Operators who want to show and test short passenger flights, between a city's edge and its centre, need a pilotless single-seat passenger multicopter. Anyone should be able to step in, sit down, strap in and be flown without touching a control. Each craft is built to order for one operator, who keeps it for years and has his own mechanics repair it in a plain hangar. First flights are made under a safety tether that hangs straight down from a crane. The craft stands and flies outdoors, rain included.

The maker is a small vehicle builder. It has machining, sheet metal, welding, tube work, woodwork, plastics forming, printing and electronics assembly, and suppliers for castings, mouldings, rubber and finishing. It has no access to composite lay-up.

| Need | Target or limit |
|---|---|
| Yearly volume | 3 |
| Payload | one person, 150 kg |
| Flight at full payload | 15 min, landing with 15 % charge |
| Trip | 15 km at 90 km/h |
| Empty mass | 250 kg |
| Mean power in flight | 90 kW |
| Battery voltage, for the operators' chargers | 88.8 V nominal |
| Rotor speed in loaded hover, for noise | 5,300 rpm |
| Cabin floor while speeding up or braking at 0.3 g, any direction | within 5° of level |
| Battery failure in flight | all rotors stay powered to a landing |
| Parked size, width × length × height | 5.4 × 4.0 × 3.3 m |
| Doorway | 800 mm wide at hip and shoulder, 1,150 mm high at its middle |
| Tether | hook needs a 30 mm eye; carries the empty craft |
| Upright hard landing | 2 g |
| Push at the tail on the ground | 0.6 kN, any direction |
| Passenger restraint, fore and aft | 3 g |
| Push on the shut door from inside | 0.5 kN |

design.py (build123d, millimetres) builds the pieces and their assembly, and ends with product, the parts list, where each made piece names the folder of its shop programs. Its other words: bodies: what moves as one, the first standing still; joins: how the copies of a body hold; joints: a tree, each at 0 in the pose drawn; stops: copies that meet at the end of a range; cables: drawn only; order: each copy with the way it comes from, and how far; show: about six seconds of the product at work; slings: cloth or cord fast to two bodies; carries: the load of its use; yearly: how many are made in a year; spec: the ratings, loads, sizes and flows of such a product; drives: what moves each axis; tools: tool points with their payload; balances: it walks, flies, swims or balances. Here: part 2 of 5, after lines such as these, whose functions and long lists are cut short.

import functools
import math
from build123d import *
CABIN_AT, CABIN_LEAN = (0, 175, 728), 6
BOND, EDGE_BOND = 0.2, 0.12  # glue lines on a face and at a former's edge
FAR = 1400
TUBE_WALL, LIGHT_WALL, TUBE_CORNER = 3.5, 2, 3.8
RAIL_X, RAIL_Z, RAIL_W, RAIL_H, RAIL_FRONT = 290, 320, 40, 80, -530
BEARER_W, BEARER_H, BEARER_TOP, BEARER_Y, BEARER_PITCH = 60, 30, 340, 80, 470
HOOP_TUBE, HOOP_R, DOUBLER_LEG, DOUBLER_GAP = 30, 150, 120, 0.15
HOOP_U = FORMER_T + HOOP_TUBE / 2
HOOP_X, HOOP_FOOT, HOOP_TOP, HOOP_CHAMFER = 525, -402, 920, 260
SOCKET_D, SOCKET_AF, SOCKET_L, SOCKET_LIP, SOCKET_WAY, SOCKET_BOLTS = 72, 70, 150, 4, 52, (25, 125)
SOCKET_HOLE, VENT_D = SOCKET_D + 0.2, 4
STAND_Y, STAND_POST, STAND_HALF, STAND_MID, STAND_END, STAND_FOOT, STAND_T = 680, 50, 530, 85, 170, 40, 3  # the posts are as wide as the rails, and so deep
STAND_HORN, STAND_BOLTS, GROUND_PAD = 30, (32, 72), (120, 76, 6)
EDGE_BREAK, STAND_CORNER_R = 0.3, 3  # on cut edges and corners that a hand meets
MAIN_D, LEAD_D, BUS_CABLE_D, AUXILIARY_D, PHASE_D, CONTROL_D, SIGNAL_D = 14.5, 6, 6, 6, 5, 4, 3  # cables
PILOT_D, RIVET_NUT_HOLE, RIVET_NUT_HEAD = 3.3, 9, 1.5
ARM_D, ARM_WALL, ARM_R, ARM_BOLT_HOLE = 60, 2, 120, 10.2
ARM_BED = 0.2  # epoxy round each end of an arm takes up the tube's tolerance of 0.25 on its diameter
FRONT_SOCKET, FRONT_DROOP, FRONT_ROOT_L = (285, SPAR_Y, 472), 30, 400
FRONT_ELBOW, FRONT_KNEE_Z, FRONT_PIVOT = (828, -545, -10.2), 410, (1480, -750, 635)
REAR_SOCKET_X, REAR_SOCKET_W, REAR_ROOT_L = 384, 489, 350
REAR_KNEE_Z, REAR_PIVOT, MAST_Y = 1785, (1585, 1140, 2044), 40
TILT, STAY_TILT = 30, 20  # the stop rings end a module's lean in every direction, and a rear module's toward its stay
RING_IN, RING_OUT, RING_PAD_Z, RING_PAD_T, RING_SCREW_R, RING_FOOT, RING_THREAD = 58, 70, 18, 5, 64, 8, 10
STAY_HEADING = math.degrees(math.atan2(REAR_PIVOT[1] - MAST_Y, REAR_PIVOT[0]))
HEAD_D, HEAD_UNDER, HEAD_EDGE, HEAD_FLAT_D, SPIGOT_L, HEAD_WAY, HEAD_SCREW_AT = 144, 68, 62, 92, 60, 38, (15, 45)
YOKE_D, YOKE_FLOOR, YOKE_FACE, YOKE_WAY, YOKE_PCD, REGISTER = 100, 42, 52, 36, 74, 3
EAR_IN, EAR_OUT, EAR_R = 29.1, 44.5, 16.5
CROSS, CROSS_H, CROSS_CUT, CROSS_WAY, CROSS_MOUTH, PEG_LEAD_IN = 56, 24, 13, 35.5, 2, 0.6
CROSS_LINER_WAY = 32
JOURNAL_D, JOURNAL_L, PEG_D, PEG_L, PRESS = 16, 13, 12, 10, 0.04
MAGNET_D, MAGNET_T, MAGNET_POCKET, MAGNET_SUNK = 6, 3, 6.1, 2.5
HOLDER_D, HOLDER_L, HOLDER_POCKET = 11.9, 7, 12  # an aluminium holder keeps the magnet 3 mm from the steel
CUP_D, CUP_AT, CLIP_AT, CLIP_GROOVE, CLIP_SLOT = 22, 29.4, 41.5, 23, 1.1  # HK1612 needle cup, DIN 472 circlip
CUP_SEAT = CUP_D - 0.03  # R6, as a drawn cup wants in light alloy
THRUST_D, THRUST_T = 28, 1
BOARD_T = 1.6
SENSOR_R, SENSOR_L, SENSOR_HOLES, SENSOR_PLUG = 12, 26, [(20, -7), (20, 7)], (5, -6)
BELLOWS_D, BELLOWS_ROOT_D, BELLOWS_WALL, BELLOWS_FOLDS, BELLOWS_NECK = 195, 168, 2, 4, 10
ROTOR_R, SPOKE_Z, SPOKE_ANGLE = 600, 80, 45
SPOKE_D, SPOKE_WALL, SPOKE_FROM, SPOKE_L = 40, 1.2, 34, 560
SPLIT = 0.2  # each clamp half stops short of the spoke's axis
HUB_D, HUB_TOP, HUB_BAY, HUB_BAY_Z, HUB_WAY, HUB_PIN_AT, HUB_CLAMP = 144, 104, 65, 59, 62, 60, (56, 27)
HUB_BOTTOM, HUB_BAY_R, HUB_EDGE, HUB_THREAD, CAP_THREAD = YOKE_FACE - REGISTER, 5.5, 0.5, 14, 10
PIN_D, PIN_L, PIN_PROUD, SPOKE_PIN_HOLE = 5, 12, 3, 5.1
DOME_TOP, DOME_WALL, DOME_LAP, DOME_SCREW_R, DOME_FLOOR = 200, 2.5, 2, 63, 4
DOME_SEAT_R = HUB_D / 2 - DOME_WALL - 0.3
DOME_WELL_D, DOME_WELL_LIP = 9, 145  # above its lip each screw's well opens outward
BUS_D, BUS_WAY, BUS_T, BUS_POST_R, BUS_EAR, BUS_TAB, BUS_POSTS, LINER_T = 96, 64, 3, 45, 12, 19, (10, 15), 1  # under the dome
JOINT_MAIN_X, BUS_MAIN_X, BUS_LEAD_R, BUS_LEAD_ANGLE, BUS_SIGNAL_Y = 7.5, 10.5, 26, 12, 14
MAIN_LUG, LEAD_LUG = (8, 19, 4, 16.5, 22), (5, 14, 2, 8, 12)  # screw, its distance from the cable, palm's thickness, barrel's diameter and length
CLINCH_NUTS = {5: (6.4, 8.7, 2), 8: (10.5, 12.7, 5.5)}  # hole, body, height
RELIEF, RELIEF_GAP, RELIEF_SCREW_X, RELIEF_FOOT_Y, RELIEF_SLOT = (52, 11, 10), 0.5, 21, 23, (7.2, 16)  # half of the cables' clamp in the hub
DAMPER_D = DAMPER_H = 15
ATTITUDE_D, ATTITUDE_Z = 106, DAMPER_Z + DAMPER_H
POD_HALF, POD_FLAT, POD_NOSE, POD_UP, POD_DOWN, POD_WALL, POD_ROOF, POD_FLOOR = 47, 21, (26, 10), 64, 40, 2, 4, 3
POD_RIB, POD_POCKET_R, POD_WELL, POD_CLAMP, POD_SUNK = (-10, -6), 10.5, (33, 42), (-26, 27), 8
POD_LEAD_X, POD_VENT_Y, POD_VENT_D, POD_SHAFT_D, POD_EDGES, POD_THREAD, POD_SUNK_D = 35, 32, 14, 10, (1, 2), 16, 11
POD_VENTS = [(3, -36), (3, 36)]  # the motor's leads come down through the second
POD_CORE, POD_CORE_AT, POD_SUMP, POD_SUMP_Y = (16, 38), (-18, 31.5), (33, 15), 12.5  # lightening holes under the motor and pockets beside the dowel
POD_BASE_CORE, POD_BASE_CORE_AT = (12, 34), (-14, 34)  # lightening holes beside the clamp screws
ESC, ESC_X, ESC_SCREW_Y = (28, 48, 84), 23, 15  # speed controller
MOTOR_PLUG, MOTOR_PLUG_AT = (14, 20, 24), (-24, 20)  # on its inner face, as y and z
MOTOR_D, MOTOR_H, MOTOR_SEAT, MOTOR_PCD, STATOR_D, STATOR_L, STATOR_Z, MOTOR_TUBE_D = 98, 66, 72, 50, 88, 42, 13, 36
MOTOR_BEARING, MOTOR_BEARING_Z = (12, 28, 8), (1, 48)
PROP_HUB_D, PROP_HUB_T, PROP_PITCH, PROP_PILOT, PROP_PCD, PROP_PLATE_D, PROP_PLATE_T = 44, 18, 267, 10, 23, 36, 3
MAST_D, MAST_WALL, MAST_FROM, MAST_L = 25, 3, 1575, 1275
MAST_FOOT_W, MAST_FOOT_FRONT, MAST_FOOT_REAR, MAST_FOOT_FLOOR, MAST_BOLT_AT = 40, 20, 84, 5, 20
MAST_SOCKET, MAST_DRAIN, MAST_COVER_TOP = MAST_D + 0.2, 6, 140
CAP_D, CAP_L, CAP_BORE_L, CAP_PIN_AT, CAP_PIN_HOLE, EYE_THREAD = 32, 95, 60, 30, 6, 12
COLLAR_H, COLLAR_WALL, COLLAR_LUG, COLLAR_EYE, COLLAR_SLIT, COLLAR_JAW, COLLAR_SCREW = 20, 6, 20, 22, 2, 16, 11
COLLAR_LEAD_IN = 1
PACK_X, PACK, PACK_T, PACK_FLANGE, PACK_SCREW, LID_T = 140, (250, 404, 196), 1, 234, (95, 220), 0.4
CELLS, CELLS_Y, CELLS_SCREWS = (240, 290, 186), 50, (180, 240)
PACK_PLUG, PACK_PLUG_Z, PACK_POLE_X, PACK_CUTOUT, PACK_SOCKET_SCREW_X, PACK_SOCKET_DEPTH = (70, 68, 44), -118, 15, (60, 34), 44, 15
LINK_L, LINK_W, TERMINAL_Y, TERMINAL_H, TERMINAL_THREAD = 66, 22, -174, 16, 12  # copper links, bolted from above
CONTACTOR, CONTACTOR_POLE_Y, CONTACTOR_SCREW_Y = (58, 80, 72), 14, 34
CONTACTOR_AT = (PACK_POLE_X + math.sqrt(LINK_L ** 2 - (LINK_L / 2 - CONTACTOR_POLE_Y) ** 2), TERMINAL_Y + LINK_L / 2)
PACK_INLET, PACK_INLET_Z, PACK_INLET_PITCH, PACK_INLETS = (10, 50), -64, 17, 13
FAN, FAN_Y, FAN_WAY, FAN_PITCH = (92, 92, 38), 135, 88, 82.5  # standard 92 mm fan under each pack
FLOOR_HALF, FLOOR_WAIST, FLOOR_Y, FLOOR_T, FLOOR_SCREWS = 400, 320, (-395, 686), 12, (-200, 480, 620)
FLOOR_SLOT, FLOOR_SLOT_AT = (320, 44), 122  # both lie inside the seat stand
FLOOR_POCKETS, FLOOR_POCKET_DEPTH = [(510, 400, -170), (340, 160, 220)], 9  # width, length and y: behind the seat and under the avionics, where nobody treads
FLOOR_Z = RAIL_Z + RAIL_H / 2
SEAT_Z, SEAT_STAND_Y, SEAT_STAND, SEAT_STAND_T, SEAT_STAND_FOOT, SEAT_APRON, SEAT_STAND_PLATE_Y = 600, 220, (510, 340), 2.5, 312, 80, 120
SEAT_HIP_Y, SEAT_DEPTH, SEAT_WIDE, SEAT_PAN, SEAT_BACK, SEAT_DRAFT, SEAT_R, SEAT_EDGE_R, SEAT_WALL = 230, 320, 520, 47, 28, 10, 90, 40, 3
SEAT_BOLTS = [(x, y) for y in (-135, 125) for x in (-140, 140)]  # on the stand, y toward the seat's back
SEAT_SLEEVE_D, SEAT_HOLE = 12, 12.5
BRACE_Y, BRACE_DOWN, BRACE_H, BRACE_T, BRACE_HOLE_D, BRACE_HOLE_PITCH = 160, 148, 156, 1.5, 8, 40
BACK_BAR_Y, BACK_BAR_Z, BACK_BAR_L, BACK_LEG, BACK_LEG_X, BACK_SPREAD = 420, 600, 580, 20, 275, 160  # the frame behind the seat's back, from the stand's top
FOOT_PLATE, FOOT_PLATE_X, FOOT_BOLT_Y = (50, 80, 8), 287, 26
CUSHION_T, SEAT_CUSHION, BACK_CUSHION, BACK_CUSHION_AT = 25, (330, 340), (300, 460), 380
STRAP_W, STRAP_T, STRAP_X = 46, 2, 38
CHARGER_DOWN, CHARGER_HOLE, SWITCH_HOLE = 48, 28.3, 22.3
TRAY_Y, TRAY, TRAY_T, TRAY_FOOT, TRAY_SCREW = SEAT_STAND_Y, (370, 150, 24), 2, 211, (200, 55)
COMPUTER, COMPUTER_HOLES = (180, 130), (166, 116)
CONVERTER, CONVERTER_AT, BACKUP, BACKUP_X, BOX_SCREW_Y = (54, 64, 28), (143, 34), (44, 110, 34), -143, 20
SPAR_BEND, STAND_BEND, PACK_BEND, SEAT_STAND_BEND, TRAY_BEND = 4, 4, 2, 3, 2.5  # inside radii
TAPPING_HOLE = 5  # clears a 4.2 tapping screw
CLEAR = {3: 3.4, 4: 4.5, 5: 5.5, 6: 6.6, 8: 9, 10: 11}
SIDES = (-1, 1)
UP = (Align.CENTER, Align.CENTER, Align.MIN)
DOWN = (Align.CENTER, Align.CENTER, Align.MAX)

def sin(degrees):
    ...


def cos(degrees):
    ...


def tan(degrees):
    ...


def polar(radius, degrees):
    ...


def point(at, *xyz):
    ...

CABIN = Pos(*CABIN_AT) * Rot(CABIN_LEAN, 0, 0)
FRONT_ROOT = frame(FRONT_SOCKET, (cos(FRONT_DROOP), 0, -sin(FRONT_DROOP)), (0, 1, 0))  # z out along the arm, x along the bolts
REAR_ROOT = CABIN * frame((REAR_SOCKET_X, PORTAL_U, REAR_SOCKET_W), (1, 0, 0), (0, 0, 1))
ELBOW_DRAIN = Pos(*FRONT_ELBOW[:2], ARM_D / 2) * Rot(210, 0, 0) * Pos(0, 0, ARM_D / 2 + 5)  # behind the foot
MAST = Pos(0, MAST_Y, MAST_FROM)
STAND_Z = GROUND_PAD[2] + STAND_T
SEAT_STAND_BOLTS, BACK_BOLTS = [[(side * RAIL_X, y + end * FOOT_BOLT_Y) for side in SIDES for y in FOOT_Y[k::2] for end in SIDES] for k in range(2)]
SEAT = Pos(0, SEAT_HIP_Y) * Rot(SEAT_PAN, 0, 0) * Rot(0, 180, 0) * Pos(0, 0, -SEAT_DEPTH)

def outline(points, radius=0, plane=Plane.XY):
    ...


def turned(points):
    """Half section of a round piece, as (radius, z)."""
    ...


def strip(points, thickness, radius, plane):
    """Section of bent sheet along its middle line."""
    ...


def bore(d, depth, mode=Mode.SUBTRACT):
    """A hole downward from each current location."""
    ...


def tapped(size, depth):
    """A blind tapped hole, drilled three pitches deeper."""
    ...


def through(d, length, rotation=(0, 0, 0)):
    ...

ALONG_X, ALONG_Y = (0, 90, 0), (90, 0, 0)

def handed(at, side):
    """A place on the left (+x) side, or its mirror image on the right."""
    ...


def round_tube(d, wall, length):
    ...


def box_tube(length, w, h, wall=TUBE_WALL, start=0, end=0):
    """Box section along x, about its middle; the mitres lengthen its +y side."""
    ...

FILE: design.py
STAND_SECTION = [(STAND_FOOT, STAND_Z - STAND_T / 2), (STAND_T / 2, STAND_Z - STAND_T / 2), (STAND_T / 2, STAND_END)]


def stand_cutouts():
    """What is cut from the tail stand's web, as (x, z)."""
    with BuildSketch() as holes:
        with BuildLine():
            ThreePointArc((STAND_HORN - STAND_HALF, STAND_END), (0, STAND_MID), (STAND_HALF - STAND_HORN, STAND_END))
            Line((STAND_HALF - STAND_HORN, STAND_END), (STAND_HORN - STAND_HALF, STAND_END))
        make_face()
        with Locations(*[(side * RAIL_X, z) for side in SIDES for z in STAND_BOLTS]):
            Circle(CLEAR[8] / 2)
    return holes.sketch


def make_tail_stand():
    with BuildPart() as stand:
        extrude(strip(STAND_SECTION, STAND_T, STAND_BEND, Plane.YZ), STAND_HALF, both=True)
        fillet(stand.edges().filter_by(Axis.Y).group_by(Axis.Z)[-1], STAND_CORNER_R)
        extrude(Plane.XZ * stand_cutouts(), 2 * STAND_T, both=True, mode=Mode.SUBTRACT)
    return stand.part


def pad(length, width, thickness, radius):
    with BuildPart() as block:
        with BuildSketch():
            RectangleRounded(length, width, radius)
        extrude(amount=thickness)
    return block.part


def make_ground_pad():
    return pad(*GROUND_PAD, 10)


# ---------------------------------------------------------------- arms and joints

HEAD_SCREWS = [Rot(0, 0, angle) * Pos(ARM_D / 2, 0, -down) * Rot(*ALONG_X) for down in HEAD_SCREW_AT for angle in range(0, 360, 90)]  # from the arm's end
RING_SCREWS = [polar(RING_SCREW_R, angle) for angle in range(0, 360, 90)]


def arm_corners(root, pivot, side):
    """Corners of an arm's centre line, from its socket to its head."""
    if root is FRONT_ROOT:
        middle = [point(root, 0, 0, FRONT_ROOT_L), Vector(FRONT_ELBOW), Vector(*pivot[:2], FRONT_KNEE_Z)]
    else:
        middle = [point(root, 0, 0, REAR_ROOT_L), Vector(*pivot[:2], REAR_KNEE_Z)]
    corners = [point(root, 0, 0, SOCKET_LIP), *middle, Vector(pivot) - Vector(0, 0, HEAD_UNDER)]
    return [Vector(side * p.X, p.Y, p.Z) for p in corners]


def arm(root, pivot, side):
    corners = arm_corners(root, pivot, side)
    with BuildPart() as tube:
        with BuildLine() as path:
            FilletPolyline(*corners, radius=ARM_R)
        with BuildSketch(Plane(corners[0], z_dir=corners[1] - corners[0])):
            Circle(ARM_D / 2)
            Circle(ARM_D / 2 - ARM_WALL, mode=Mode.SUBTRACT)
        sweep(path=path.line)
        with Locations(*[handed(root, side) * Pos(0, 0, z) for z in SOCKET_BOLTS]):
            through(ARM_BOLT_HOLE, 2 * ARM_D, ALONG_X)
        with Locations(*[Pos(corners[-1]) * at for at in HEAD_SCREWS]):
            bore(CLEAR[6], 2 * ARM_WALL)
        if root is FRONT_ROOT:
            with Locations(handed(ELBOW_DRAIN, side)):
                bore(VENT_D, ARM_D / 3)
    return tube.part


def make_front_left_arm():
    return arm(FRONT_ROOT, FRONT_PIVOT, 1)


def make_front_right_arm():
    return arm(FRONT_ROOT, FRONT_PIVOT, -1)


def make_rear_left_arm():
    return arm(REAR_ROOT, REAR_PIVOT, 1)


def make_rear_right_arm():
    return arm(REAR_ROOT, REAR_PIVOT, -1)


SPIGOT_R, SPIGOT_END = ARM_D / 2 - ARM_WALL - ARM_BED, -HEAD_UNDER - SPIGOT_L
HEAD_OUTSIDE = [(SPIGOT_R - 1, SPIGOT_END), (SPIGOT_R, SPIGOT_END + 2), (SPIGOT_R, -HEAD_UNDER), (HEAD_FLAT_D / 2, -HEAD_UNDER),
                (HEAD_D / 2, -HEAD_EDGE), (HEAD_D / 2, -HUB_BOTTOM - 1), (HEAD_D / 2 - 1, -HUB_BOTTOM)]
HEAD_INSIDE = [(YOKE_D / 2 + 0.5, -HUB_BOTTOM), (YOKE_D / 2, -HUB_BOTTOM - 0.5), (YOKE_D / 2, -YOKE_FACE),
               (HEAD_WAY / 2, -YOKE_FACE), (HEAD_WAY / 2, SPIGOT_END + 2), (HEAD_WAY / 2 + 2, SPIGOT_END)]
YOKE_SCREWS = [polar(YOKE_PCD / 2, angle) for angle in range(0, 360, 90)]


def make_arm_head():
    with BuildPart() as head:
        revolve(turned(HEAD_OUTSIDE + HEAD_INSIDE), Axis.Z)
        with Locations(*[(x, y, -YOKE_FACE) for x, y in YOKE_SCREWS]):
            bore(CLEAR[6], HEAD_UNDER - YOKE_FACE)
        with Locations(*[Pos(0, 0, -HEAD_UNDER) * at for at in HEAD_SCREWS]):
            bore(6, ARM_D / 4)
        with Locations(*[(x, y, -HUB_BOTTOM) for x, y in RING_SCREWS]):
            tapped(4, RING_THREAD)
    return head.part


YOKE_R = YOKE_D / 2 - 0.05  # slides into its register
YOKE_OUTSIDE = [(YOKE_R - 0.6, -YOKE_FACE), (YOKE_R, -YOKE_FACE + 0.6), (YOKE_R, -YOKE_FLOOR)]
YOKE_INSIDE = [(YOKE_WAY / 2 + 1, -YOKE_FACE), (YOKE_WAY / 2, -YOKE_FACE + 1), (YOKE_WAY / 2, -YOKE_FLOOR)]
YOKE_THREAD, SENSOR_THREAD, CUP_LEAD_IN = 13, 6, 0.4


def make_yoke():
    with BuildPart() as yoke:
        revolve(turned(YOKE_OUTSIDE + YOKE_INSIDE[::-1]), Axis.Z)
        with BuildSketch(Plane.YZ.offset(EAR_IN), Plane.YZ.offset(-EAR_OUT)):
            Circle(EAR_R)
            Rectangle(2 * EAR_R, YOKE_FLOOR, align=(Align.CENTER, Align.MAX))
            Circle(CUP_SEAT / 2, mode=Mode.SUBTRACT)
        extrude(amount=EAR_OUT - EAR_IN)
        for side in SIDES:
            with Locations((side * (CLIP_AT + CLIP_SLOT / 2), 0)):
                through(CLIP_GROOVE, CLIP_SLOT, ALONG_X)
            with Locations(Pos(side * EAR_OUT, 0) * Rot(0, side * 90, 0)):
                Cone(CUP_SEAT / 2, CUP_SEAT / 2 + CUP_LEAD_IN, CUP_LEAD_IN, align=DOWN, mode=Mode.SUBTRACT)
        with Locations(*[Pos(x, y, -YOKE_FACE) * Rot(180, 0, 0) for x, y in YOKE_SCREWS]):
            tapped(6, YOKE_THREAD)
        with Locations(*[Pos(EAR_OUT, y, -down) * Rot(0, 90, 0) for down, y in SENSOR_HOLES]):
            tapped(3, SENSOR_THREAD)
    return yoke.part


def cross_outline():
    a, b = CROSS / 2, CROSS / 2 - CROSS_CUT
    return outline([(a, -b), (a, b), (b, a), (-b, a), (-a, b), (-a, -b), (-b, -a), (b, -a)], 3)


def make_cross():
    with BuildPart() as cross:
        extrude(cross_outline(), CROSS_H / 2, both=True)
        through(CROSS_WAY, CROSS_H)
        chamfer(cross.edges().filter_by(GeomType.CIRCLE).filter_by(lambda e: e.radius > 10), CROSS_MOUTH)  # the cables pass through the pivot
        through(PEG_D, CROSS, ALONG_X)
        through(PEG_D, CROSS, ALONG_Y)
        with Locations(*[Rot(0, 0, angle) * Rot(0, 90, 0) * Pos(0, 0, CROSS / 2) for angle in range(0, 360, 90)]):
            Cone(PEG_D / 2, PEG_D / 2 + PEG_LEAD_IN, PEG_LEAD_IN, align=DOWN, mode=Mode.SUBTRACT)
    return cross.part


def journal_outside(stock=0):
    peg, race = (PEG_D + PRESS) / 2 + stock, JOURNAL_D / 2 + stock
    return [(PEG_D / 2 - 0.4, -PEG_L), (peg, -PEG_L + 1), (peg, -0.4), (peg + 0.4, 0), (race, 0), (race, JOURNAL_L - 1), (JOURNAL_D / 2 - 0.4, JOURNAL_L)]


def make_journal():
    with BuildPart() as journal:
        revolve(turned([(0, -PEG_L), *journal_outside(), (0, JOURNAL_L)]), Axis.Z)
        with Locations((0, 0, JOURNAL_L)):
            bore(HOLDER_POCKET, HOLDER_L)
    return journal.part


HOLDER_OUTSIDE = [(HOLDER_D / 2 - 0.4, 0), (HOLDER_D / 2, 0.4), (HOLDER_D / 2, HOLDER_L)]


def make_magnet_holder():
    with BuildPart() as holder:
        revolve(turned([(0, 0), *HOLDER_OUTSIDE, (0, HOLDER_L)]), Axis.Z)
        with Locations((0, 0, HOLDER_L)):
            bore(MAGNET_POCKET, MAGNET_SUNK)
    return holder.part


def make_cross_liner():
    """Keeps the cables off the steel."""
    outer, half = CROSS_WAY / 2 - BOND, CROSS_H / 2 - CROSS_MOUTH
    with BuildPart() as liner:
        with BuildSketch(Plane.XZ):
            with BuildLine():
                Polyline((outer - 1, half), (outer, half), (outer, -half), (outer - 1, -half))
                ThreePointArc((outer - 1, -half), (CROSS_LINER_WAY / 2, 0), (outer - 1, half))
            make_face()
        revolve(axis=Axis.Z)
    return liner.part


def make_thrust_washer():
    return round_tube(THRUST_D, (THRUST_D - JOURNAL_D - 0.4) / 2, THRUST_T)


def ring_screw_holes():
    with Locations(*[(x, y, 0) for x, y in RING_SCREWS]):
        bore(CLEAR[4], HUB_BOTTOM)
        bore(7.6, HUB_BOTTOM - RING_FOOT)


def stop_ring(side=0):
    """Stands on the arm's head; the module's pad rolls on its cone. A rear one has a hump that meets the pad sooner on the side of the stay."""
    cone = [(r, (RING_PAD_Z - r * sin(TILT)) / cos(TILT)) for r in (RING_OUT, RING_IN)]
    with BuildPart() as ring:
        revolve(turned([(RING_IN, -HUB_BOTTOM), (RING_OUT, -HUB_BOTTOM), *cone]), Axis.Z)
        if side:
            with Locations(Rot(0, 0, 270 - side * (90 - STAY_HEADING)) * Rot(0, 90 + STAY_TILT, 0)):
                Cylinder(RING_PAD_Z, 2 * RING_OUT, align=UP)
            with Locations((0, 0, -HUB_BOTTOM)):
                add(round_tube(2 * RING_OUT, RING_OUT - RING_IN, HUB_BOTTOM), mode=Mode.INTERSECT)
        ring_screw_holes()
    return ring.part


def make_front_stop_ring():
    return stop_ring()


def make_rear_right_stop_ring():
    return stop_ring(-1)


def make_rear_left_stop_ring():
    return stop_ring(1)


def make_pad_ring():
    """Hangs under the hub and carries the rubber pad; built upside down."""
    with BuildPart() as ring:
        with Locations((0, 0, -HUB_BOTTOM)):
            add(round_tube(2 * RING_OUT, RING_OUT - RING_IN, HUB_BOTTOM - RING_PAD_Z - RING_PAD_T))
        ring_screw_holes()
    return ring.part


def make_stop_pad():
    return round_tube(2 * RING_OUT, RING_OUT - RING_IN, RING_PAD_T)


def make_tilt_sensor():
    with BuildPart() as board:
        with BuildSketch() as shape:
            Circle(SENSOR_R)
            Rectangle(SENSOR_L, 2 * SENSOR_R, align=(Align.MIN, Align.CENTER))
            fillet(shape.vertices().group_by(Axis.X)[-1], 2)
            with Locations(*SENSOR_HOLES):
                Circle(1.6, mode=Mode.SUBTRACT)
        extrude(amount=BOARD_T)
    return board.part


# ---------------------------------------------------------------- modules

HUB_CLAMPS = [(Rot(0, 0, angle) * Pos(HUB_CLAMP[0], side * HUB_CLAMP[1])).position for angle in range(0, 360, 90) for side in SIDES]
HUB_RING_HOLES = [Rot(0, 0, -SPOKE_ANGLE) * Pos(x, y, HUB_BOTTOM) * Rot(180, 0, 0) for x, y in RING_SCREWS]
HUB_RELIEF_HOLES = [Rot(0, 0, -SPOKE_ANGLE) * Pos(0, side * RELIEF_FOOT_Y, YOKE_FACE) * Rot(180, 0, 0) for side in SIDES]


def make_hub_base():
    with BuildPart() as hub:
        with Locations((0, 0, HUB_BOTTOM)):
            Cylinder(HUB_D / 2, SPOKE_Z - SPLIT - HUB_BOTTOM, align=UP)
            Cylinder(YOKE_D / 2, REGISTER, align=UP, mode=Mode.SUBTRACT)
        chamfer(hub.edges().group_by(Axis.Z)[0], HUB_EDGE)
        with BuildSketch(Plane.XY.offset(HUB_BAY_Z)):
            RectangleRounded(HUB_BAY, HUB_BAY, HUB_BAY_R)
        extrude(amount=SPOKE_D, mode=Mode.SUBTRACT)
        with Locations((0, 0, SPOKE_Z)):
            through(SPOKE_D, HUB_D, ALONG_X)
            through(SPOKE_D, HUB_D, ALONG_Y)
            bore(YOKE_WAY, SPOKE_Z)
            with PolarLocations(YOKE_PCD / 2, 4, SPOKE_ANGLE):
                bore(CLEAR[6], SPOKE_Z)
            with PolarLocations(HUB_PIN_AT, 4):
                bore(PIN_D, SPOKE_Z)
        with Locations(*[(p.X, p.Y, SPOKE_Z - SPLIT) for p in HUB_CLAMPS]):
            tapped(5, HUB_THREAD)
        with Locations(*HUB_RING_HOLES):
            tapped(4, RING_THREAD)
        with Locations(*HUB_RELIEF_HOLES):
            bore(4, HUB_BAY_Z - YOKE_FACE)
    return hub.part


def make_cable_clamp():
    """Two of these are drawn together on the mains and screwed to the hub's floor, so that no pull reaches the busbars."""
    length, width, height = RELIEF
    with BuildPart() as clamp:
        with BuildSketch():
            with Locations((0, RELIEF_GAP)):
                Rectangle(length, width - RELIEF_GAP, align=(Align.CENTER, Align.MIN))
                Rectangle(2 * JOINT_MAIN_X, RELIEF_FOOT_Y - RELIEF_GAP, align=(Align.CENTER, Align.MIN))
            with Locations((0, RELIEF_FOOT_Y)):
                Circle(JOINT_MAIN_X)
                Circle(TAPPING_HOLE / 2, mode=Mode.SUBTRACT)
            with GridLocations(2 * JOINT_MAIN_X, 1, 2, 1):
                Circle(MAIN_D / 2, mode=Mode.SUBTRACT)
            Rectangle(*RELIEF_SLOT, align=(Align.CENTER, Align.MIN), mode=Mode.SUBTRACT)  # signal cables
        extrude(amount=height)
        for side, d in zip(SIDES, (PILOT_D, TAPPING_HOLE)):
            with Locations((side * RELIEF_SCREW_X, 0, height / 2)):
                through(d, 2 * width, ALONG_Y)
    return clamp.part


def make_hub_cap():
    with BuildPart() as cap:
        with Locations((0, 0, HUB_TOP)):
            Cylinder(DOME_SEAT_R, DOME_LAP, align=DOWN)  # centres the dome
        with Locations((0, 0, SPOKE_Z + SPLIT)):
            Cylinder(HUB_D / 2, HUB_TOP - DOME_LAP - SPOKE_Z - SPLIT, align=UP)
        with Locations((0, 0, SPOKE_Z)):
            through(SPOKE_D, HUB_D, ALONG_X)
            through(SPOKE_D, HUB_D, ALONG_Y)
        with Locations((0, 0, HUB_TOP)):
            bore(HUB_WAY, SPOKE_D)
            with Locations(*HUB_CLAMPS):
                bore(CLEAR[5], SPOKE_D)
            for radius in (BUS_POST_R, DOME_SCREW_R):
                with PolarLocations(radius, 4, SPOKE_ANGLE):
                    tapped(4, CAP_THREAD)
    return cap.part


def dome_body(inset):
    radius, middle = HUB_D / 2 - inset, DOME_TOP - HUB_D / 2
    with BuildPart() as body:
        with BuildSketch(Plane.XZ):
            with BuildLine():
                Polyline((0, middle + radius), (0, HUB_TOP - DOME_LAP + 0.3), (radius, HUB_TOP - DOME_LAP + 0.3), (radius, middle))
                CenterArc((0, middle), radius, 0, 90)
            make_face()
        revolve(axis=Axis.Z)
    return body.part


def make_dome():
    with BuildPart() as dome:
        add(dome_body(DOME_WALL))
        with Locations((0, 0, HUB_TOP)):
            with PolarLocations(DOME_SCREW_R + 4, 4):
                add(pad(21, 13, DOME_TOP, 6.4), mode=Mode.SUBTRACT)
        room = dome.part
        add(dome_body(0), mode=Mode.REPLACE)
        add(room, mode=Mode.SUBTRACT)
        with PolarLocations(DOME_SCREW_R, 4):
            with Locations((0, 0, DOME_TOP)):
                bore(DOME_WELL_D, DOME_TOP - HUB_TOP - DOME_FLOOR)
                bore(CLEAR[4], DOME_TOP - HUB_TOP)
                Box(DOME_WELL_D, DOME_WELL_D, DOME_TOP - DOME_WELL_LIP, align=(Align.MIN, Align.CENTER, Align.MAX), mode=Mode.SUBTRACT)
    return dome.part


LUGS = [Pos(BUS_MAIN_X, 0)] + [Rot(0, 0, SPOKE_ANGLE + BUS_LEAD_ANGLE + angle) * Pos(BUS_LEAD_R, 0) for angle in range(0, 360, 90)]  # main, leads
LUG_SCREWS = [(point(at, lug[1], 0, 0), lug[0]) for at, lug in zip(LUGS, [MAIN_LUG] + 4 * [LEAD_LUG])]


def make_busbar():
    """Plus lies below; minus is the same ring turned over. The cables come up through the middle with their lugs on, and are bolted from above."""
    with BuildPart() as bar:
        with BuildSketch():
            Circle(BUS_D / 2)
            for angle in (0, 90):
                SlotCenterToCenter(2 * BUS_POST_R, BUS_EAR, rotation=angle)
            Circle(BUS_WAY / 2, mode=Mode.SUBTRACT)
            with Locations(LUG_SCREWS[0][0]):
                Circle(BUS_TAB / 2)
            with PolarLocations(BUS_POST_R, 4):
                Circle(CLEAR[4] / 2, mode=Mode.SUBTRACT)
            for at, size in LUG_SCREWS:
                with Locations(at):
                    Circle(CLINCH_NUTS[size][0] / 2, mode=Mode.SUBTRACT)
        extrude(amount=BUS_T)
    return bar.part


def make_busbar_liner():
    """Covers the ring's inner edge, where the other pole's cables pass."""
    with BuildPart() as liner:
        Cylinder(BUS_WAY / 2 - BOND, BUS_T - BOND, align=UP)
        Cylinder(BUS_WAY / 2 + 3, LINER_T, align=DOWN)
        through(BUS_WAY - 2 * (BOND + LINER_T), 3 * BUS_T)
        with Locations(LUG_SCREWS[0][0]):
            through(BUS_TAB + 1, 3 * BUS_T)
    return liner.part


def make_attitude_board():
    with BuildPart() as board:
        with BuildSketch():
            Circle(ATTITUDE_D / 2)
            with PolarLocations(BUS_POST_R, 4):
                Circle(2.15, mode=Mode.SUBTRACT)
        extrude(amount=BOARD_T)
    return board.part


SPOKE_PINS = (HUB_PIN_AT - SPOKE_FROM, ROTOR_R + POD_CLAMP[0] - SPOKE_FROM)


def make_spoke():
    with BuildPart() as spoke:
        add(round_tube(SPOKE_D, SPOKE_WALL, SPOKE_L))
        with Locations(*[(SPOKE_D / 2, 0, z) for z in SPOKE_PINS]):
            through(SPOKE_PIN_HOLE, 10, ALONG_X)
    return spoke.part


def pod_outline():
    half = [(POD_HALF, POD_FLAT), (POD_FLAT, POD_HALF), (-POD_NOSE[1], POD_HALF), (-POD_HALF, POD_NOSE[0])]
    return outline(half + [(x, -y) for x, y in half[::-1]], 4)


def pod_bay():
    inside, flat = POD_HALF - POD_WALL, POD_FLAT - 1.5
    half = [(inside, flat), (flat, inside), (POD_RIB[1], inside)]
    return outline(half + [(x, -y) for x, y in half[::-1]], POD_POCKET_R)


def pod_well():
    with BuildSketch() as well:
        with Locations((POD_RIB[0] - POD_WELL[0] / 2, 0)):
            RectangleRounded(*POD_WELL, POD_POCKET_R)
    return well.sketch


def pod_sumps():
    with BuildSketch() as sumps:
        with Locations(*[(POD_RIB[0] - POD_SUMP[0] / 2, side * POD_SUMP_Y) for side in SIDES]):
            RectangleRounded(*POD_SUMP, 5.5)
    return sumps.sketch


def pod_roof_openings():
    with BuildSketch() as openings:
        Circle(POD_SHAFT_D / 2)
        with Locations((POD_LEAD_X + 1, 0)):
            SlotOverall(34, 9, rotation=90)  # air
        with Locations(*POD_VENTS):
            Circle(POD_VENT_D / 2)
    return openings.sketch


def pod_floor_openings():
    with BuildSketch() as openings:
        with Locations(*[(12, side * (POD_VENT_Y + 1)) for side in SIDES]):
            SlotOverall(24, 9)
    return openings.sketch


def pod_saddle():
    with Locations((POD_RIB[1] - POD_HALF / 2, 0)):
        through(SPOKE_D, POD_HALF, ALONG_X)


def make_pod_top():
    with BuildPart() as pod:
        extrude(Pos(0, 0, SPLIT) * pod_outline(), POD_UP - SPLIT)
        chamfer(pod.edges().group_by(Axis.Z)[-1], POD_EDGES[0])
        extrude(pod_bay(), POD_UP - POD_ROOF, dir=(0, 0, 1), mode=Mode.SUBTRACT)
        extrude(pod_well(), POD_UP - POD_ROOF, dir=(0, 0, 1), mode=Mode.SUBTRACT)
        pod_saddle()
        extrude(Pos(0, 0, POD_UP) * pod_roof_openings(), -POD_ROOF, mode=Mode.SUBTRACT)
        with Locations((0, 0, POD_UP)):
            with PolarLocations(MOTOR_PCD / 2, 4):
                bore(CLEAR[5], POD_ROOF)
            with Locations(*[(POD_CORE_AT[0], side * POD_CORE_AT[1]) for side in SIDES]):
                bore(*POD_CORE)
        with Locations(*[Pos(POD_CLAMP[0], side * POD_CLAMP[1], SPLIT) * Rot(180, 0, 0) for side in SIDES]):
            tapped(6, POD_THREAD)
    return pod.part


def make_pod_base():
    with BuildPart() as pod:
        extrude(Pos(0, 0, -POD_DOWN) * pod_outline(), POD_DOWN - SPLIT)
        chamfer(pod.edges().group_by(Axis.Z)[0], POD_EDGES[1])
        extrude(pod_bay(), POD_DOWN - POD_FLOOR, dir=(0, 0, -1), mode=Mode.SUBTRACT)
        extrude(pod_sumps(), POD_DOWN - POD_FLOOR, dir=(0, 0, -1), mode=Mode.SUBTRACT)
        pod_saddle()
        extrude(Pos(0, 0, -POD_DOWN) * pod_floor_openings(), POD_FLOOR, mode=Mode.SUBTRACT)
        with Locations((POD_CLAMP[0], 0)):
            bore(PIN_D, POD_DOWN)
        for side in SIDES:
            with Locations((POD_BASE_CORE_AT[0], side * POD_BASE_CORE_AT[1], -SPLIT)):
                bore(*POD_BASE_CORE)
            with Locations((ESC_X, side * ESC_SCREW_Y)):
                bore(CLEAR[4], POD_DOWN)
            with Locations(Pos(POD_CLAMP[0], side * POD_CLAMP[1], -POD_DOWN) * Rot(180, 0, 0)):
                bore(CLEAR[6], POD_DOWN)
                bore(POD_SUNK_D, POD_SUNK)
    return pod.part


def make_propeller_plate():
    with BuildPart() as plate:
        with BuildSketch():
            Circle(PROP_PLATE_D / 2)
            with PolarLocations(PROP_PCD / 2, 4, 45):
                Circle(CLEAR[4] / 2, mode=Mode.SUBTRACT)
        extrude(amount=PROP_PLATE_T)
    return plate.part


# ---------------------------------------------------------------- mast and stays

def make_mast():
    with BuildPart() as mast:
        add(round_tube(MAST_D, MAST_WALL, MAST_L))
        for z, d in ((MAST_BOLT_AT, CLEAR[6]), (MAST_L - CAP_PIN_AT, CAP_PIN_HOLE)):
            with Locations((0, 0, z)):
                through(d, 2 * MAST_D, ALONG_X)
    return mast.part


MAST_SEAT = MAST.inverse() * CABIN * Pos(0, HOOP_U, HOOP_TOP - HOOP_TUBE / 2)  # the hoop's underside


def mast_foot_outline():
    """Side view, as (y, z)."""
    seat = MAST_SEAT.position
    top = lambda y: (y, seat.Z + (y - seat.Y) * tan(CABIN_LEAN))
    return outline([(-MAST_FOOT_FRONT, -MAST_FOOT_FLOOR), (MAST_FOOT_FRONT, -MAST_FOOT_FLOOR), (MAST_FOOT_REAR, 22),
                    top(MAST_FOOT_REAR), top(-MAST_FOOT_FRONT)], 2)


def make_mast_foot():
    with BuildPart() as foot:
        extrude(Plane.YZ * mast_foot_outline(), MAST_FOOT_W / 2, both=True)
        Cylinder(MAST_SOCKET / 2, MAST_L, align=UP, mode=Mode.SUBTRACT)
        bore(MAST_DRAIN, MAST_FOOT_FLOOR)
        with Locations((0, 0, MAST_BOLT_AT)):
            through(CLEAR[6], MAST_FOOT_W, ALONG_X)
    return foot.part


CAP_OUTSIDE = [(CAP_D / 2 - 1, 0), (CAP_D / 2, 1), (CAP_D / 2, CAP_L - 0.5), (CAP_D / 2 - 0.5, CAP_L)]
CAP_INSIDE = [(EYE_THREAD / 2, CAP_L), (EYE_THREAD / 2, CAP_BORE_L), (MAST_SOCKET / 2, CAP_BORE_L), (MAST_SOCKET / 2, 0.5), (MAST_SOCKET / 2 + 0.5, 0)]


def make_mast_cap():
    with BuildPart() as cap:
        revolve(turned(CAP_OUTSIDE + CAP_INSIDE), Axis.Z)
        with Locations((0, 0, CAP_BORE_L - CAP_PIN_AT)):
            through(CAP_PIN_HOLE, CAP_D, ALONG_X)
    return cap.part

def collar_outline(d):
    with BuildSketch() as shape:
        Circle(d / 2 + COLLAR_WALL)
        with Locations(((COLLAR_EYE - COLLAR_JAW + COLLAR_LUG / 2) / 2, 0)):
            RectangleRounded(d + COLLAR_EYE + COLLAR_JAW + COLLAR_LUG / 2, COLLAR_LUG, 2)
        fillet(shape.vertices().filter_by(lambda v: abs(Vector(v).length - d / 2 - COLLAR_WALL) < 0.01 and abs(v.Y) > 1), 5.5)
    return shape.sketch


def collar(d):
    with BuildPart() as ring:
        extrude(collar_outline(d), COLLAR_H)
        through(d, 3 * COLLAR_H)
        Cone(d / 2 + COLLAR_LEAD_IN, d / 2, COLLAR_LEAD_IN, align=UP, mode=Mode.SUBTRACT)
        Box(d + COLLAR_JAW, COLLAR_SLIT, 3 * COLLAR_H, align=(Align.MAX, Align.CENTER, Align.CENTER), mode=Mode.SUBTRACT)
        with Locations((d / 2 + COLLAR_EYE, 0)):
            through(8, 3 * COLLAR_H)
        with Locations(Pos(-d / 2 - COLLAR_SCREW, 0, COLLAR_H / 2) * Rot(90, 0, 0)):
            bore(5, COLLAR_LUG)
            Cylinder(CLEAR[5] / 2, COLLAR_LUG, align=UP, mode=Mode.SUBTRACT)
    return ring.part


def make_mast_collar():
    return collar(MAST_D)


def make_arm_collar():
    return collar(ARM_D)


# ---------------------------------------------------------------- batteries, floor, seat and avionics

def channel(half, down, thickness, foot=0):
    """Middle line of an upside-down channel whose top face is z = 0, with feet turned out if it has any."""
    x, t = half - thickness / 2, thickness / 2
    leg = [(x, -t), (x, t - down), (foot, t - down)] if foot else [(x, -t), (x, -down)]
    return [(-a, b) for a, b in leg[::-1]] + leg


def box_of(across, along, thickness, radius):
    """Sheet folded both ways from one base; the corners stay open by the bend's radius."""
    flat = lambda line: min(abs(p[0]) for p in line) - radius - thickness / 2
    with BuildPart() as box:
        extrude(strip(across, thickness, radius, Plane.XZ), flat(along), both=True)
        extrude(strip(along, thickness, radius, Plane.YZ), flat(across), both=True)
    return box.part


CASE_ACROSS = [(x, -PACK[2] - z) for x, z in channel(PACK[0] / 2, PACK[2], PACK_T)]
CASE_ALONG = [(y, -PACK[2] - z) for y, z in channel(PACK[1] / 2, PACK[2], PACK_T, PACK_FLANGE)]
FAN_HOLES = [(a * FAN_PITCH / 2, b * FAN_PITCH / 2) for a in SIDES for b in SIDES]
CASE_FLOOR_HOLES = ([(a * CELLS_SCREWS[0] / 2, CELLS_Y + b * CELLS_SCREWS[1] / 2, CLEAR[6]) for a in SIDES for b in SIDES]
                    + [(CONTACTOR_AT[0], CONTACTOR_AT[1] + side * CONTACTOR_SCREW_Y, CLEAR[5]) for side in SIDES]
                    + [(0, FAN_Y, FAN_WAY)] + [(x, FAN_Y + y, CLEAR[4]) for x, y in FAN_HOLES])
PACK_SCREWS = [(a * PACK_SCREW[0], b * PACK_SCREW[1]) for b in SIDES for a in SIDES]


def case_cutouts():
    """Openings for the socket and the cooling air in the case's end wall, as (x, z)."""
    with BuildSketch() as holes:
        with Locations((0, PACK_PLUG_Z)):
            RectangleRounded(PACK_CUTOUT[0] + 1, PACK_CUTOUT[1] + 1, 4)
            with GridLocations(2 * PACK_SOCKET_SCREW_X, 1, 2, 1):
                Circle(CLEAR[5] / 2)
        with Locations((0, PACK_INLET_Z)):
            with GridLocations(PACK_INLET_PITCH, 1, PACK_INLETS, 1):
                SlotOverall(*PACK_INLET[::-1], rotation=90)
    return holes.sketch


def make_pack_case():
    with BuildPart() as case:
        add(box_of(CASE_ACROSS, CASE_ALONG, PACK_T, PACK_BEND))
        for x, y, d in CASE_FLOOR_HOLES:
            with Locations((x, y, -PACK[2])):
                through(d, 4 * PACK_T)
        with Locations(*PACK_SCREWS):
            bore(CLEAR[6], PACK_T)
        extrude(Plane.XZ.offset(PACK[1] / 2) * case_cutouts(), 2 * PACK_T, both=True, mode=Mode.SUBTRACT)
    return case.part


def make_pack_lid():
    """Stainless, as the fire wall between the cells and the floor."""
    with BuildPart() as lid:
        with BuildSketch():
            RectangleRounded(PACK[0], 2 * PACK_FLANGE, 6)
            with Locations(*PACK_SCREWS):
                Circle(CLEAR[6] / 2, mode=Mode.SUBTRACT)
        extrude(amount=LID_T)
    return lid.part


def make_pack_link():
    with BuildPart() as link:
        with BuildSketch():
            SlotCenterToCenter(LINK_L, LINK_W)
            with GridLocations(LINK_L, 1, 2, 1):
                SlotCenterToCenter(1.5, CLEAR[8], mode=Mode.SUBTRACT)
        extrude(amount=BUS_T)
    return link.part


TRAY_SCREWS = [(a * TRAY_SCREW[0], TRAY_Y + b * TRAY_SCREW[1]) for a in SIDES for b in SIDES]
FLOOR_HOLES = ([(side * RAIL_X, y, TAPPING_HOLE) for side in SIDES for y in FLOOR_SCREWS] + [(x, y, 14) for x, y in SEAT_STAND_BOLTS + BACK_BOLTS]
               + [(x, y, 3) for x, y in TRAY_SCREWS])


def floor_outline():
    footwell = SEAT_STAND_Y + SEAT_STAND[1] / 2
    half = [(FLOOR_WAIST, FLOOR_Y[0]), (FLOOR_WAIST, footwell - FLOOR_HALF + FLOOR_WAIST), (FLOOR_HALF, footwell), (FLOOR_HALF, FLOOR_Y[1])]
    with BuildSketch() as shape:
        add(outline(half + [(-x, y) for x, y in half[::-1]], 20))
        with Locations(*[(0, TRAY_Y + end * FLOOR_SLOT_AT) for end in SIDES]):
            RectangleRounded(*FLOOR_SLOT, 15, mode=Mode.SUBTRACT)  # cable ways
    return shape.sketch


def floor_pockets():
    with BuildSketch() as pockets:
        for width, length, y in FLOOR_POCKETS:
            with Locations((0, y)):
                RectangleRounded(width, length, 30)
    return pockets.sketch


def make_floor():
    with BuildPart() as floor:
        extrude(floor_outline(), FLOOR_T)
        extrude(Pos(0, 0, FLOOR_T) * floor_pockets(), -FLOOR_POCKET_DEPTH, mode=Mode.SUBTRACT)
        for x, y, d in FLOOR_HOLES:
            with Locations((x, y, FLOOR_T)):
                bore(d, FLOOR_T)
    return floor.part


SEAT_STAND_H = SEAT_Z - FLOOR_Z - FLOOR_T
STAND_ACROSS = channel(SEAT_STAND[0] / 2, SEAT_STAND_H, SEAT_STAND_T, SEAT_STAND_FOOT)
STAND_ALONG = channel(SEAT_STAND[1] / 2, SEAT_APRON, SEAT_STAND_T)


def make_seat_stand():
    with BuildPart() as stand:
        add(box_of(STAND_ACROSS, STAND_ALONG, SEAT_STAND_T, SEAT_STAND_BEND))
        with Locations(*SEAT_BOLTS):
            bore(CLEAR[8], SEAT_STAND_T)
        with Locations(*[(x, y - SEAT_STAND_Y, -SEAT_STAND_H) for x, y in SEAT_STAND_BOLTS]):
            through(CLEAR[6], 4 * SEAT_STAND_T)
        with Locations((0, -SEAT_STAND[1] / 2, -CHARGER_DOWN)):
            through(CHARGER_HOLE, 4 * SEAT_STAND_T, ALONG_Y)
    return stand.part


def make_seat_brace():
    """Welded between the stand's legs, against sway; it shuts the wiring off from the passenger's feet."""
    with BuildPart() as brace:
        with BuildSketch():
            Rectangle(SEAT_STAND[0] - 2 * SEAT_STAND_T, BRACE_H)
            with GridLocations(BRACE_HOLE_PITCH, 2 * BRACE_HOLE_PITCH, 11, 2):
                Circle(BRACE_HOLE_D / 2, mode=Mode.SUBTRACT)  # air
        extrude(amount=BRACE_T)
    return brace.part


FOOT_HOLES = [(RAIL_X - FOOT_PLATE_X, end * FOOT_BOLT_Y) for end in SIDES]
BACK_LEG_RUN, BACK_LEG_RISE = BACK_SPREAD - BEARER_W / 4, BACK_BAR_Z - BEARER_H + SEAT_STAND_H - FOOT_PLATE[2]
BACK_LEG_L, BACK_LEG_LEAN = math.hypot(BACK_LEG_RUN, BACK_LEG_RISE), math.degrees(math.atan2(BACK_LEG_RUN, BACK_LEG_RISE))


def make_foot_plate():
    """Welded under a leg of the back frame, or laid on a foot of the stand so that it cannot fold."""
    with BuildPart() as plate:
        Box(*FOOT_PLATE)
        with Locations(*FOOT_HOLES):
            through(CLEAR[6], FOOT_PLATE[2])
    return plate.part


def make_back_leg():
    return box_tube(BACK_LEG_L, BACK_LEG, BACK_LEG, LIGHT_WALL, start=BACK_LEG_LEAN, end=-BACK_LEG_LEAN)


BACK_BRACE_RUN, BACK_BRACE_SHARE = 2 * BACK_LEG_X - BACK_LEG, 0.9  # from leg to leg, and its share of their length


def make_back_brace():
    """Welded between the two legs farthest from the seat, against sway."""
    rise = BACK_BRACE_SHARE * BACK_LEG_L
    lean = math.degrees(math.atan2(rise, BACK_BRACE_RUN))
    return box_tube(math.hypot(BACK_BRACE_RUN, rise), BACK_LEG, BACK_LEG, LIGHT_WALL, start=-lean, end=lean)


def make_back_bar():
    """The seat's back bears on it, and the shoulder straps are anchored to it."""
    with BuildPart() as bar:
        add(box_tube(BACK_BAR_L, BEARER_W, BEARER_H, LIGHT_WALL))
        with GridLocations(2 * STRAP_X, 1, 2, 1):
            through(CLEAR[8], BEARER_H)
    return bar.part


def seat_body(wall=0, below=60):
    """The bucket as it lies on its tool: rim on z = 0, hip on top."""
    lift = wall / sin((SEAT_PAN + SEAT_BACK) / 2 + 90)
    hip = Vector(0, SEAT_DEPTH) - Vector(polar(lift, 90 + (SEAT_PAN - SEAT_BACK) / 2))
    side = SEAT_WIDE / 2 - wall / cos(SEAT_DRAFT)
    foot, head = side + below * tan(SEAT_DRAFT), side - 2 * SEAT_DEPTH * tan(SEAT_DRAFT)
    with BuildPart() as body:
        with BuildSketch(Plane.YZ) as shape:
            Polygon((hip.X + (hip.Y + below) / tan(SEAT_BACK), -below), (hip.X, hip.Y), (hip.X - (hip.Y + below) / tan(SEAT_PAN), -below), align=None)
            fillet(shape.vertices().sort_by(Axis.Y)[-1], SEAT_R - wall)
        extrude(amount=SEAT_WIDE, both=True)
        extrude(outline([(-foot, -below), (foot, -below), (head, 2 * SEAT_DEPTH), (-head, 2 * SEAT_DEPTH)], plane=Plane.XZ), FAR, both=True, mode=Mode.INTERSECT)
        fillet(body.edges().filter_by(lambda e: abs(e.center().X) > 1 and e.center().Z > 0), SEAT_EDGE_R - wall)
    return body.part


SEAT_HOLES = [SEAT.inverse() * Pos(x, y) * Rot(180, 0, 0) for x, y in SEAT_BOLTS]


def make_seat():
    with BuildPart() as seat:
        add(seat_body())
        split(bisect_by=Plane.XY, keep=Keep.TOP)
        add(seat_body(SEAT_WALL), mode=Mode.SUBTRACT)
        with Locations(*SEAT_HOLES):
            through(SEAT_HOLE, 4 * SEAT_WALL)
    return seat.part


CUSHION_Y = (SEAT_BOLTS[0][1] + SEAT_BOLTS[-1][1]) / 2 - 12


def make_seat_cushion():
    with BuildPart() as cushion:
        with BuildSketch() as shape:
            RectangleRounded(*SEAT_CUSHION, 30)
            with Locations(*[(x + math.copysign(20, x), y - CUSHION_Y) for x, y in SEAT_BOLTS[:2]]):
                SlotCenterToCenter(40, 36, mode=Mode.SUBTRACT)
            with Locations(*[(x + math.copysign(25, x), y - CUSHION_Y + 25) for x, y in SEAT_BOLTS[2:]]):
                RectangleRounded(100, 110, 15, mode=Mode.SUBTRACT)  # room for the lap belt
        extrude(amount=CUSHION_T)
    return cushion.part


def make_back_cushion():
    return pad(*BACK_CUSHION, CUSHION_T, 50)


TRAY_SECTION = channel(TRAY[0] / 2, TRAY[2], TRAY_T, TRAY_FOOT)
COMPUTER_POSTS = [(a * COMPUTER_HOLES[0] / 2, b * COMPUTER_HOLES[1] / 2) for a in SIDES for b in SIDES]
BOX_PLACES = [(CONVERTER_AT[0], end * CONVERTER_AT[1]) for end in SIDES] + [(BACKUP_X, 0)]
BOX_SCREWS = [(x, y + end * BOX_SCREW_Y) for x, y in BOX_PLACES for end in SIDES]


def make_avionics_tray():
    with BuildPart() as tray:
        extrude(strip(TRAY_SECTION, TRAY_T, TRAY_BEND, Plane.XZ), TRAY[1] / 2, both=True)
        with Locations(*COMPUTER_POSTS, *BOX_SCREWS):
            bore(CLEAR[4], TRAY_T)
        with Locations(*[(x, y - TRAY_Y, -TRAY[2]) for x, y in TRAY_SCREWS]):
            through(TAPPING_HOLE, 4 * TRAY_T)
    return tray.part


def make_flight_computer():
    with BuildPart() as board:
        with BuildSketch():
            RectangleRounded(*COMPUTER, 4)
            with Locations(*COMPUTER_POSTS):
                Circle(2.15, mode=Mode.SUBTRACT)
        extrude(amount=BOARD_T)
    return board.part


# ---------------------------------------------------------------- bought parts

CAP_HEADS = {3: (5.5, 2.5), 4: (7, 3), 5: (8.5, 4), 6: (10, 5), 8: (13, 6), 10: (16, 8)}  # ISO 4762: head, key
BUTTON_HEADS = {3: (5.7, 1.65, 2), 4: (7.6, 2.2, 2.5), 5: (9.5, 2.75, 3), 6: (10.5, 3.3, 4), 8: (14, 4.4, 5)}  # ISO 7380: head, height, key
LOCK_NUTS = {4: (7, 3.2, 5), 6: (10, 5.2, 7), 8: (13, 6.8, 9.2), 10: (16, 8.4, 11.4)}  # ISO 10511: flats, hexagon, height


def hexagon(flats):
    with BuildSketch() as shape:
        RegularPolygon(flats / 2, 6, major_radius=False)
    return shape.sketch


def screw(size, length, head, key, key_depth):
    with BuildPart() as body:
        revolve(turned([(0, -length), (size / 2 - 0.5, -length), (size / 2, 0.5 - length), (size / 2, 0), *head, (0, head[-1][1])]), Axis.Z)
        extrude(Pos(0, 0, head[-1][1]) * hexagon(key), -key_depth, mode=Mode.SUBTRACT)
    return body.part


def make_cap_screw(size, length):
    d, key = CAP_HEADS[size]
    return screw(size, length, [(d / 2, 0), (d / 2, 0.9 * size), (0.45 * d, size)], key, 0.55 * size)


def make_button_screw(size, length):
    d, high, key = BUTTON_HEADS[size]
    return screw(size, length, [(d / 2, 0), (d / 2, 0.15 * high), (0.42 * d, 0.6 * high), (0.26 * d, high)], key, 0.65 * high)


def make_tapping_screw(length):
    with BuildPart() as body:
        revolve(turned([(0, -length), (0.4, -length), (2.1, 3.4 - length), (2.1, 0), (4, 0), (4, 2), (2.6, 3.5), (0, 3.5)]), Axis.Z)
        with Locations((0, 0, 3.5)):
            Box(4.2, 1, 3, mode=Mode.SUBTRACT)
            Box(1, 4.2, 3, mode=Mode.SUBTRACT)
    return body.part


def make_former_screw():
    with BuildPart() as body:
        add(make_tapping_screw(13))
        Cylinder(5, 0.9, align=UP)  # collar
    return body.part


def make_lock_nut(size):
    flats, hexagon_h, high = LOCK_NUTS[size]
    with BuildPart() as nut:
        extrude(hexagon(flats), hexagon_h)
        Cylinder(0.47 * flats, high, align=UP)
        through(size, 3 * high)
    return nut.part


def make_jam_nut():
    with BuildPart() as nut:
        extrude(hexagon(13), 4)
        through(8, 12)
    return nut.part


def make_seat_spacer():
    return round_tube(13, 3.3, FLOOR_T - RIVET_NUT_HEAD)


def make_seat_sleeve():
    return round_tube(SEAT_SLEEVE_D, 1.8, SEAT_WALL)


def make_washer():
    return round_tube(16, 3.8, 1.6)


def make_dowel():
    """Slotted, so that it grips its hole under vibration."""
    with BuildPart() as pin:
        Cylinder(PIN_D / 2, PIN_L, align=UP)
        chamfer(pin.edges().filter_by(GeomType.CIRCLE), 0.5)
        through(0.6 * PIN_D, 3 * PIN_L)
        Box(PIN_D, 0.6, 3 * PIN_L, align=(Align.MIN, Align.CENTER, Align.CENTER), mode=Mode.SUBTRACT)
    return pin.part


def make_e_clip():
    with BuildPart() as clip:
        add(round_tube(12, 3, 0.7))
        with Locations((7, 0)):
            Box(10, 4.6, 2, mode=Mode.SUBTRACT)
    return clip.part


def make_rivet_nut():
    with BuildPart() as nut:
        revolve(turned([(3.6, RIVET_NUT_HEAD), (6.5, RIVET_NUT_HEAD), (6.5, 0), (RIVET_NUT_HOLE / 2, 0), (RIVET_NUT_HOLE / 2, -11),
                        (4, -11.5), (3, -11.5), (3, -5), (3.6, -5)]), Axis.Z)
    return nut.part


def make_magnet(d, thickness):
    with BuildPart() as magnet:
        Cylinder(d / 2, thickness, align=UP)
    return magnet.part


def make_bellows(tilt):
    """The joint's boot, bent about y as the module leans."""
    bend_r = HUB_BOTTOM / tan(tilt / 2)
    along = lambda share: Pos(bend_r, 0, -HUB_BOTTOM) * Rot(0, tilt * share, 0) * Pos(-bend_r, 0, 0)
    neck, steps = HUB_D / 2 + BELLOWS_WALL, 2 * BELLOWS_FOLDS
    rings = [(along(0), neck)]
    rings += [(along(0.02 + 0.96 * k / steps), (BELLOWS_D if k % 2 else BELLOWS_ROOT_D) / 2) for k in range(1, steps)]
    rings += [(along(1), neck)]
    with BuildPart() as boot:
        for inset, mode in ((0, Mode.ADD), (BELLOWS_WALL, Mode.SUBTRACT)):
            walls = [inset * (1 if radius == neck else 3) for _, radius in rings]
            add(Solid.make_loft([Wire.make_circle(radius - wall, Plane(at)) for (at, radius), wall in zip(rings, walls)], ruled=True), mode=mode)
    return boot.part


def make_bellows_cuff():
    return round_tube(HUB_D + 2 * BELLOWS_WALL, BELLOWS_WALL, BELLOWS_NECK)


def make_band():
    inside = HUB_D / 2 + BELLOWS_WALL
    with BuildPart() as band:
        with Locations((0, 0, -4)):
            add(round_tube(2 * inside + 1.4, 0.7, 8))
        with Locations((inside + 4.3, 0)):
            Box(8, 18, 8)  # worm housing
            Cylinder(3, 28, rotation=ALONG_Y)
    return band.part


def make_post(length):
    with BuildPart() as post:
        extrude(hexagon(8), length)
        bore(4, 8, Mode.ADD)
        with Locations((0, 0, length)):
            bore(4, length - 3)
    return post.part


def make_damper():
    with BuildPart() as damper:
        Cylinder(DAMPER_D / 2, DAMPER_H, align=UP)
        bore(4, 10, Mode.ADD)
        with Locations((0, 0, DAMPER_H)):
            bore(4, 5)
    return damper.part


def make_lug(size, reach, palm, barrel, length):
    """Right-angle crimp lug; its barrel is sleeved."""
    with BuildPart() as lug:
        with BuildSketch():
            with Locations((reach / 2, 0)):
                SlotCenterToCenter(reach, barrel + 1)
            with Locations((reach, 0)):
                Circle(size / 2 + 0.2, mode=Mode.SUBTRACT)
        extrude(amount=palm)
        bore(barrel, length, Mode.ADD)
    return lug.part


def make_clinch_nut(size):
    shank, body, height = CLINCH_NUTS[size]
    with BuildPart() as nut:
        Cylinder(shank / 2, BUS_T - 0.8, align=UP)
        bore(body, height, Mode.ADD)
        through(size, 4 * height)
    return nut.part


def make_motor_plug():
    """The motor's contacts snap into it once its leads are through the pod's roof."""
    return pad(*MOTOR_PLUG, 1.5)


def make_speed_controller():
    x, y, z = ESC
    with BuildPart() as case:
        add(pad(x, y, z, 2))
        with Locations((0, 0, z / 2)):
            with GridLocations(4.4, y, 5, 2):
                Box(2.2, 8, z, mode=Mode.SUBTRACT)  # fins
        with Locations(*[Pos(0, side * ESC_SCREW_Y) * Rot(180, 0, 0) for side in SIDES]):
            bore(4, 8)
    return case.part


def make_motor_base():
    shaft, seat, wide = MOTOR_BEARING
    with BuildPart() as base:
        with BuildSketch():
            Circle(MOTOR_D / 2 - 2)
            for angle in range(0, 360, 90):
                SlotArc(CenterArc((0, 0), POD_LEAD_X + 1.5, angle - 28, 56, mode=Mode.PRIVATE), 12.5, mode=Mode.SUBTRACT)  # air and leads
        extrude(amount=5)
        Cylinder(MOTOR_PCD / 2 + 5, 8, align=UP)
        Cylinder(MOTOR_TUBE_D / 2, MOTOR_BEARING_Z[1] + wide, align=UP)
        through(seat - 4, 3 * MOTOR_H)
        through(seat, 2 * (MOTOR_BEARING_Z[0] + wide))
        with Locations((0, 0, MOTOR_BEARING_Z[1] + wide)):
            bore(seat, wide)
        with PolarLocations(MOTOR_PCD / 2, 4):
            through(5, 16)
    return base.part


def make_motor_windings():
    with BuildPart() as stator:
        with Locations((0, 0, STATOR_Z + STATOR_L / 2)):
            Cylinder(STATOR_D / 2, STATOR_L)  # the teeth's tips
            Cylinder(STATOR_D / 2 - 2, STATOR_L + 7)  # the coils stand out above and below
            through(MOTOR_TUBE_D + 20, 2 * STATOR_L)
            Cylinder(MOTOR_TUBE_D / 2 + 10.5, STATOR_L)
            through(MOTOR_TUBE_D, STATOR_L)
            with PolarLocations(STATOR_D / 2 - 6, 24, 7.5):
                Box(14, 1.6, 2 * STATOR_L, mode=Mode.SUBTRACT)  # between 24 coils
    return stator.part


def make_motor_bearing():
    shaft, seat, wide = MOTOR_BEARING
    inner, outer = shaft / 2 + 0.02, seat / 2
    half = [(inner, 0), (8.3, 0), (8.3, 0.6), (12, 0.6), (12, 0), (outer, 0)]
    with BuildPart() as bearing:
        revolve(turned(half + [(r, wide - z) for r, z in half[::-1]]), Axis.Z)
    return bearing.part


def make_motor_bell():
    outer, shaft, roof = MOTOR_D / 2, MOTOR_BEARING[0] / 2, MOTOR_H - 4
    with BuildPart() as bell:
        revolve(turned([(0, 0.5), (shaft, 0.5), (shaft, roof - 3), (PROP_HUB_D / 2 - 2, roof - 3), (PROP_HUB_D / 2, roof), (outer - 2, roof), (outer - 2, 7),
                        (outer, 7), (outer, MOTOR_H - 2), (outer - 2, MOTOR_H), (PROP_HUB_D / 2 - 2, MOTOR_H), (PROP_HUB_D / 2 - 2, MOTOR_SEAT),
                        (PROP_PILOT / 2, MOTOR_SEAT), (PROP_PILOT / 2, MOTOR_SEAT + 7), (PROP_PILOT / 2 - 1, MOTOR_SEAT + 8), (0, MOTOR_SEAT + 8)]), Axis.Z)
        with Locations((0, 0, STATOR_Z + STATOR_L / 2)):
            with PolarLocations(STATOR_D / 2 + 2, 28):
                Box(3, 8, STATOR_L)  # magnets
        with BuildSketch(Plane.XY.offset(roof - 1)):
            with PolarLocations(34, 6):
                RectangleRounded(17, 22, 5)  # air windows
        extrude(amount=6, mode=Mode.SUBTRACT)
        with Locations((0, 0, MOTOR_SEAT)):
            with PolarLocations(PROP_PCD / 2, 4, 45):
                bore(4, 11)
    return bell.part
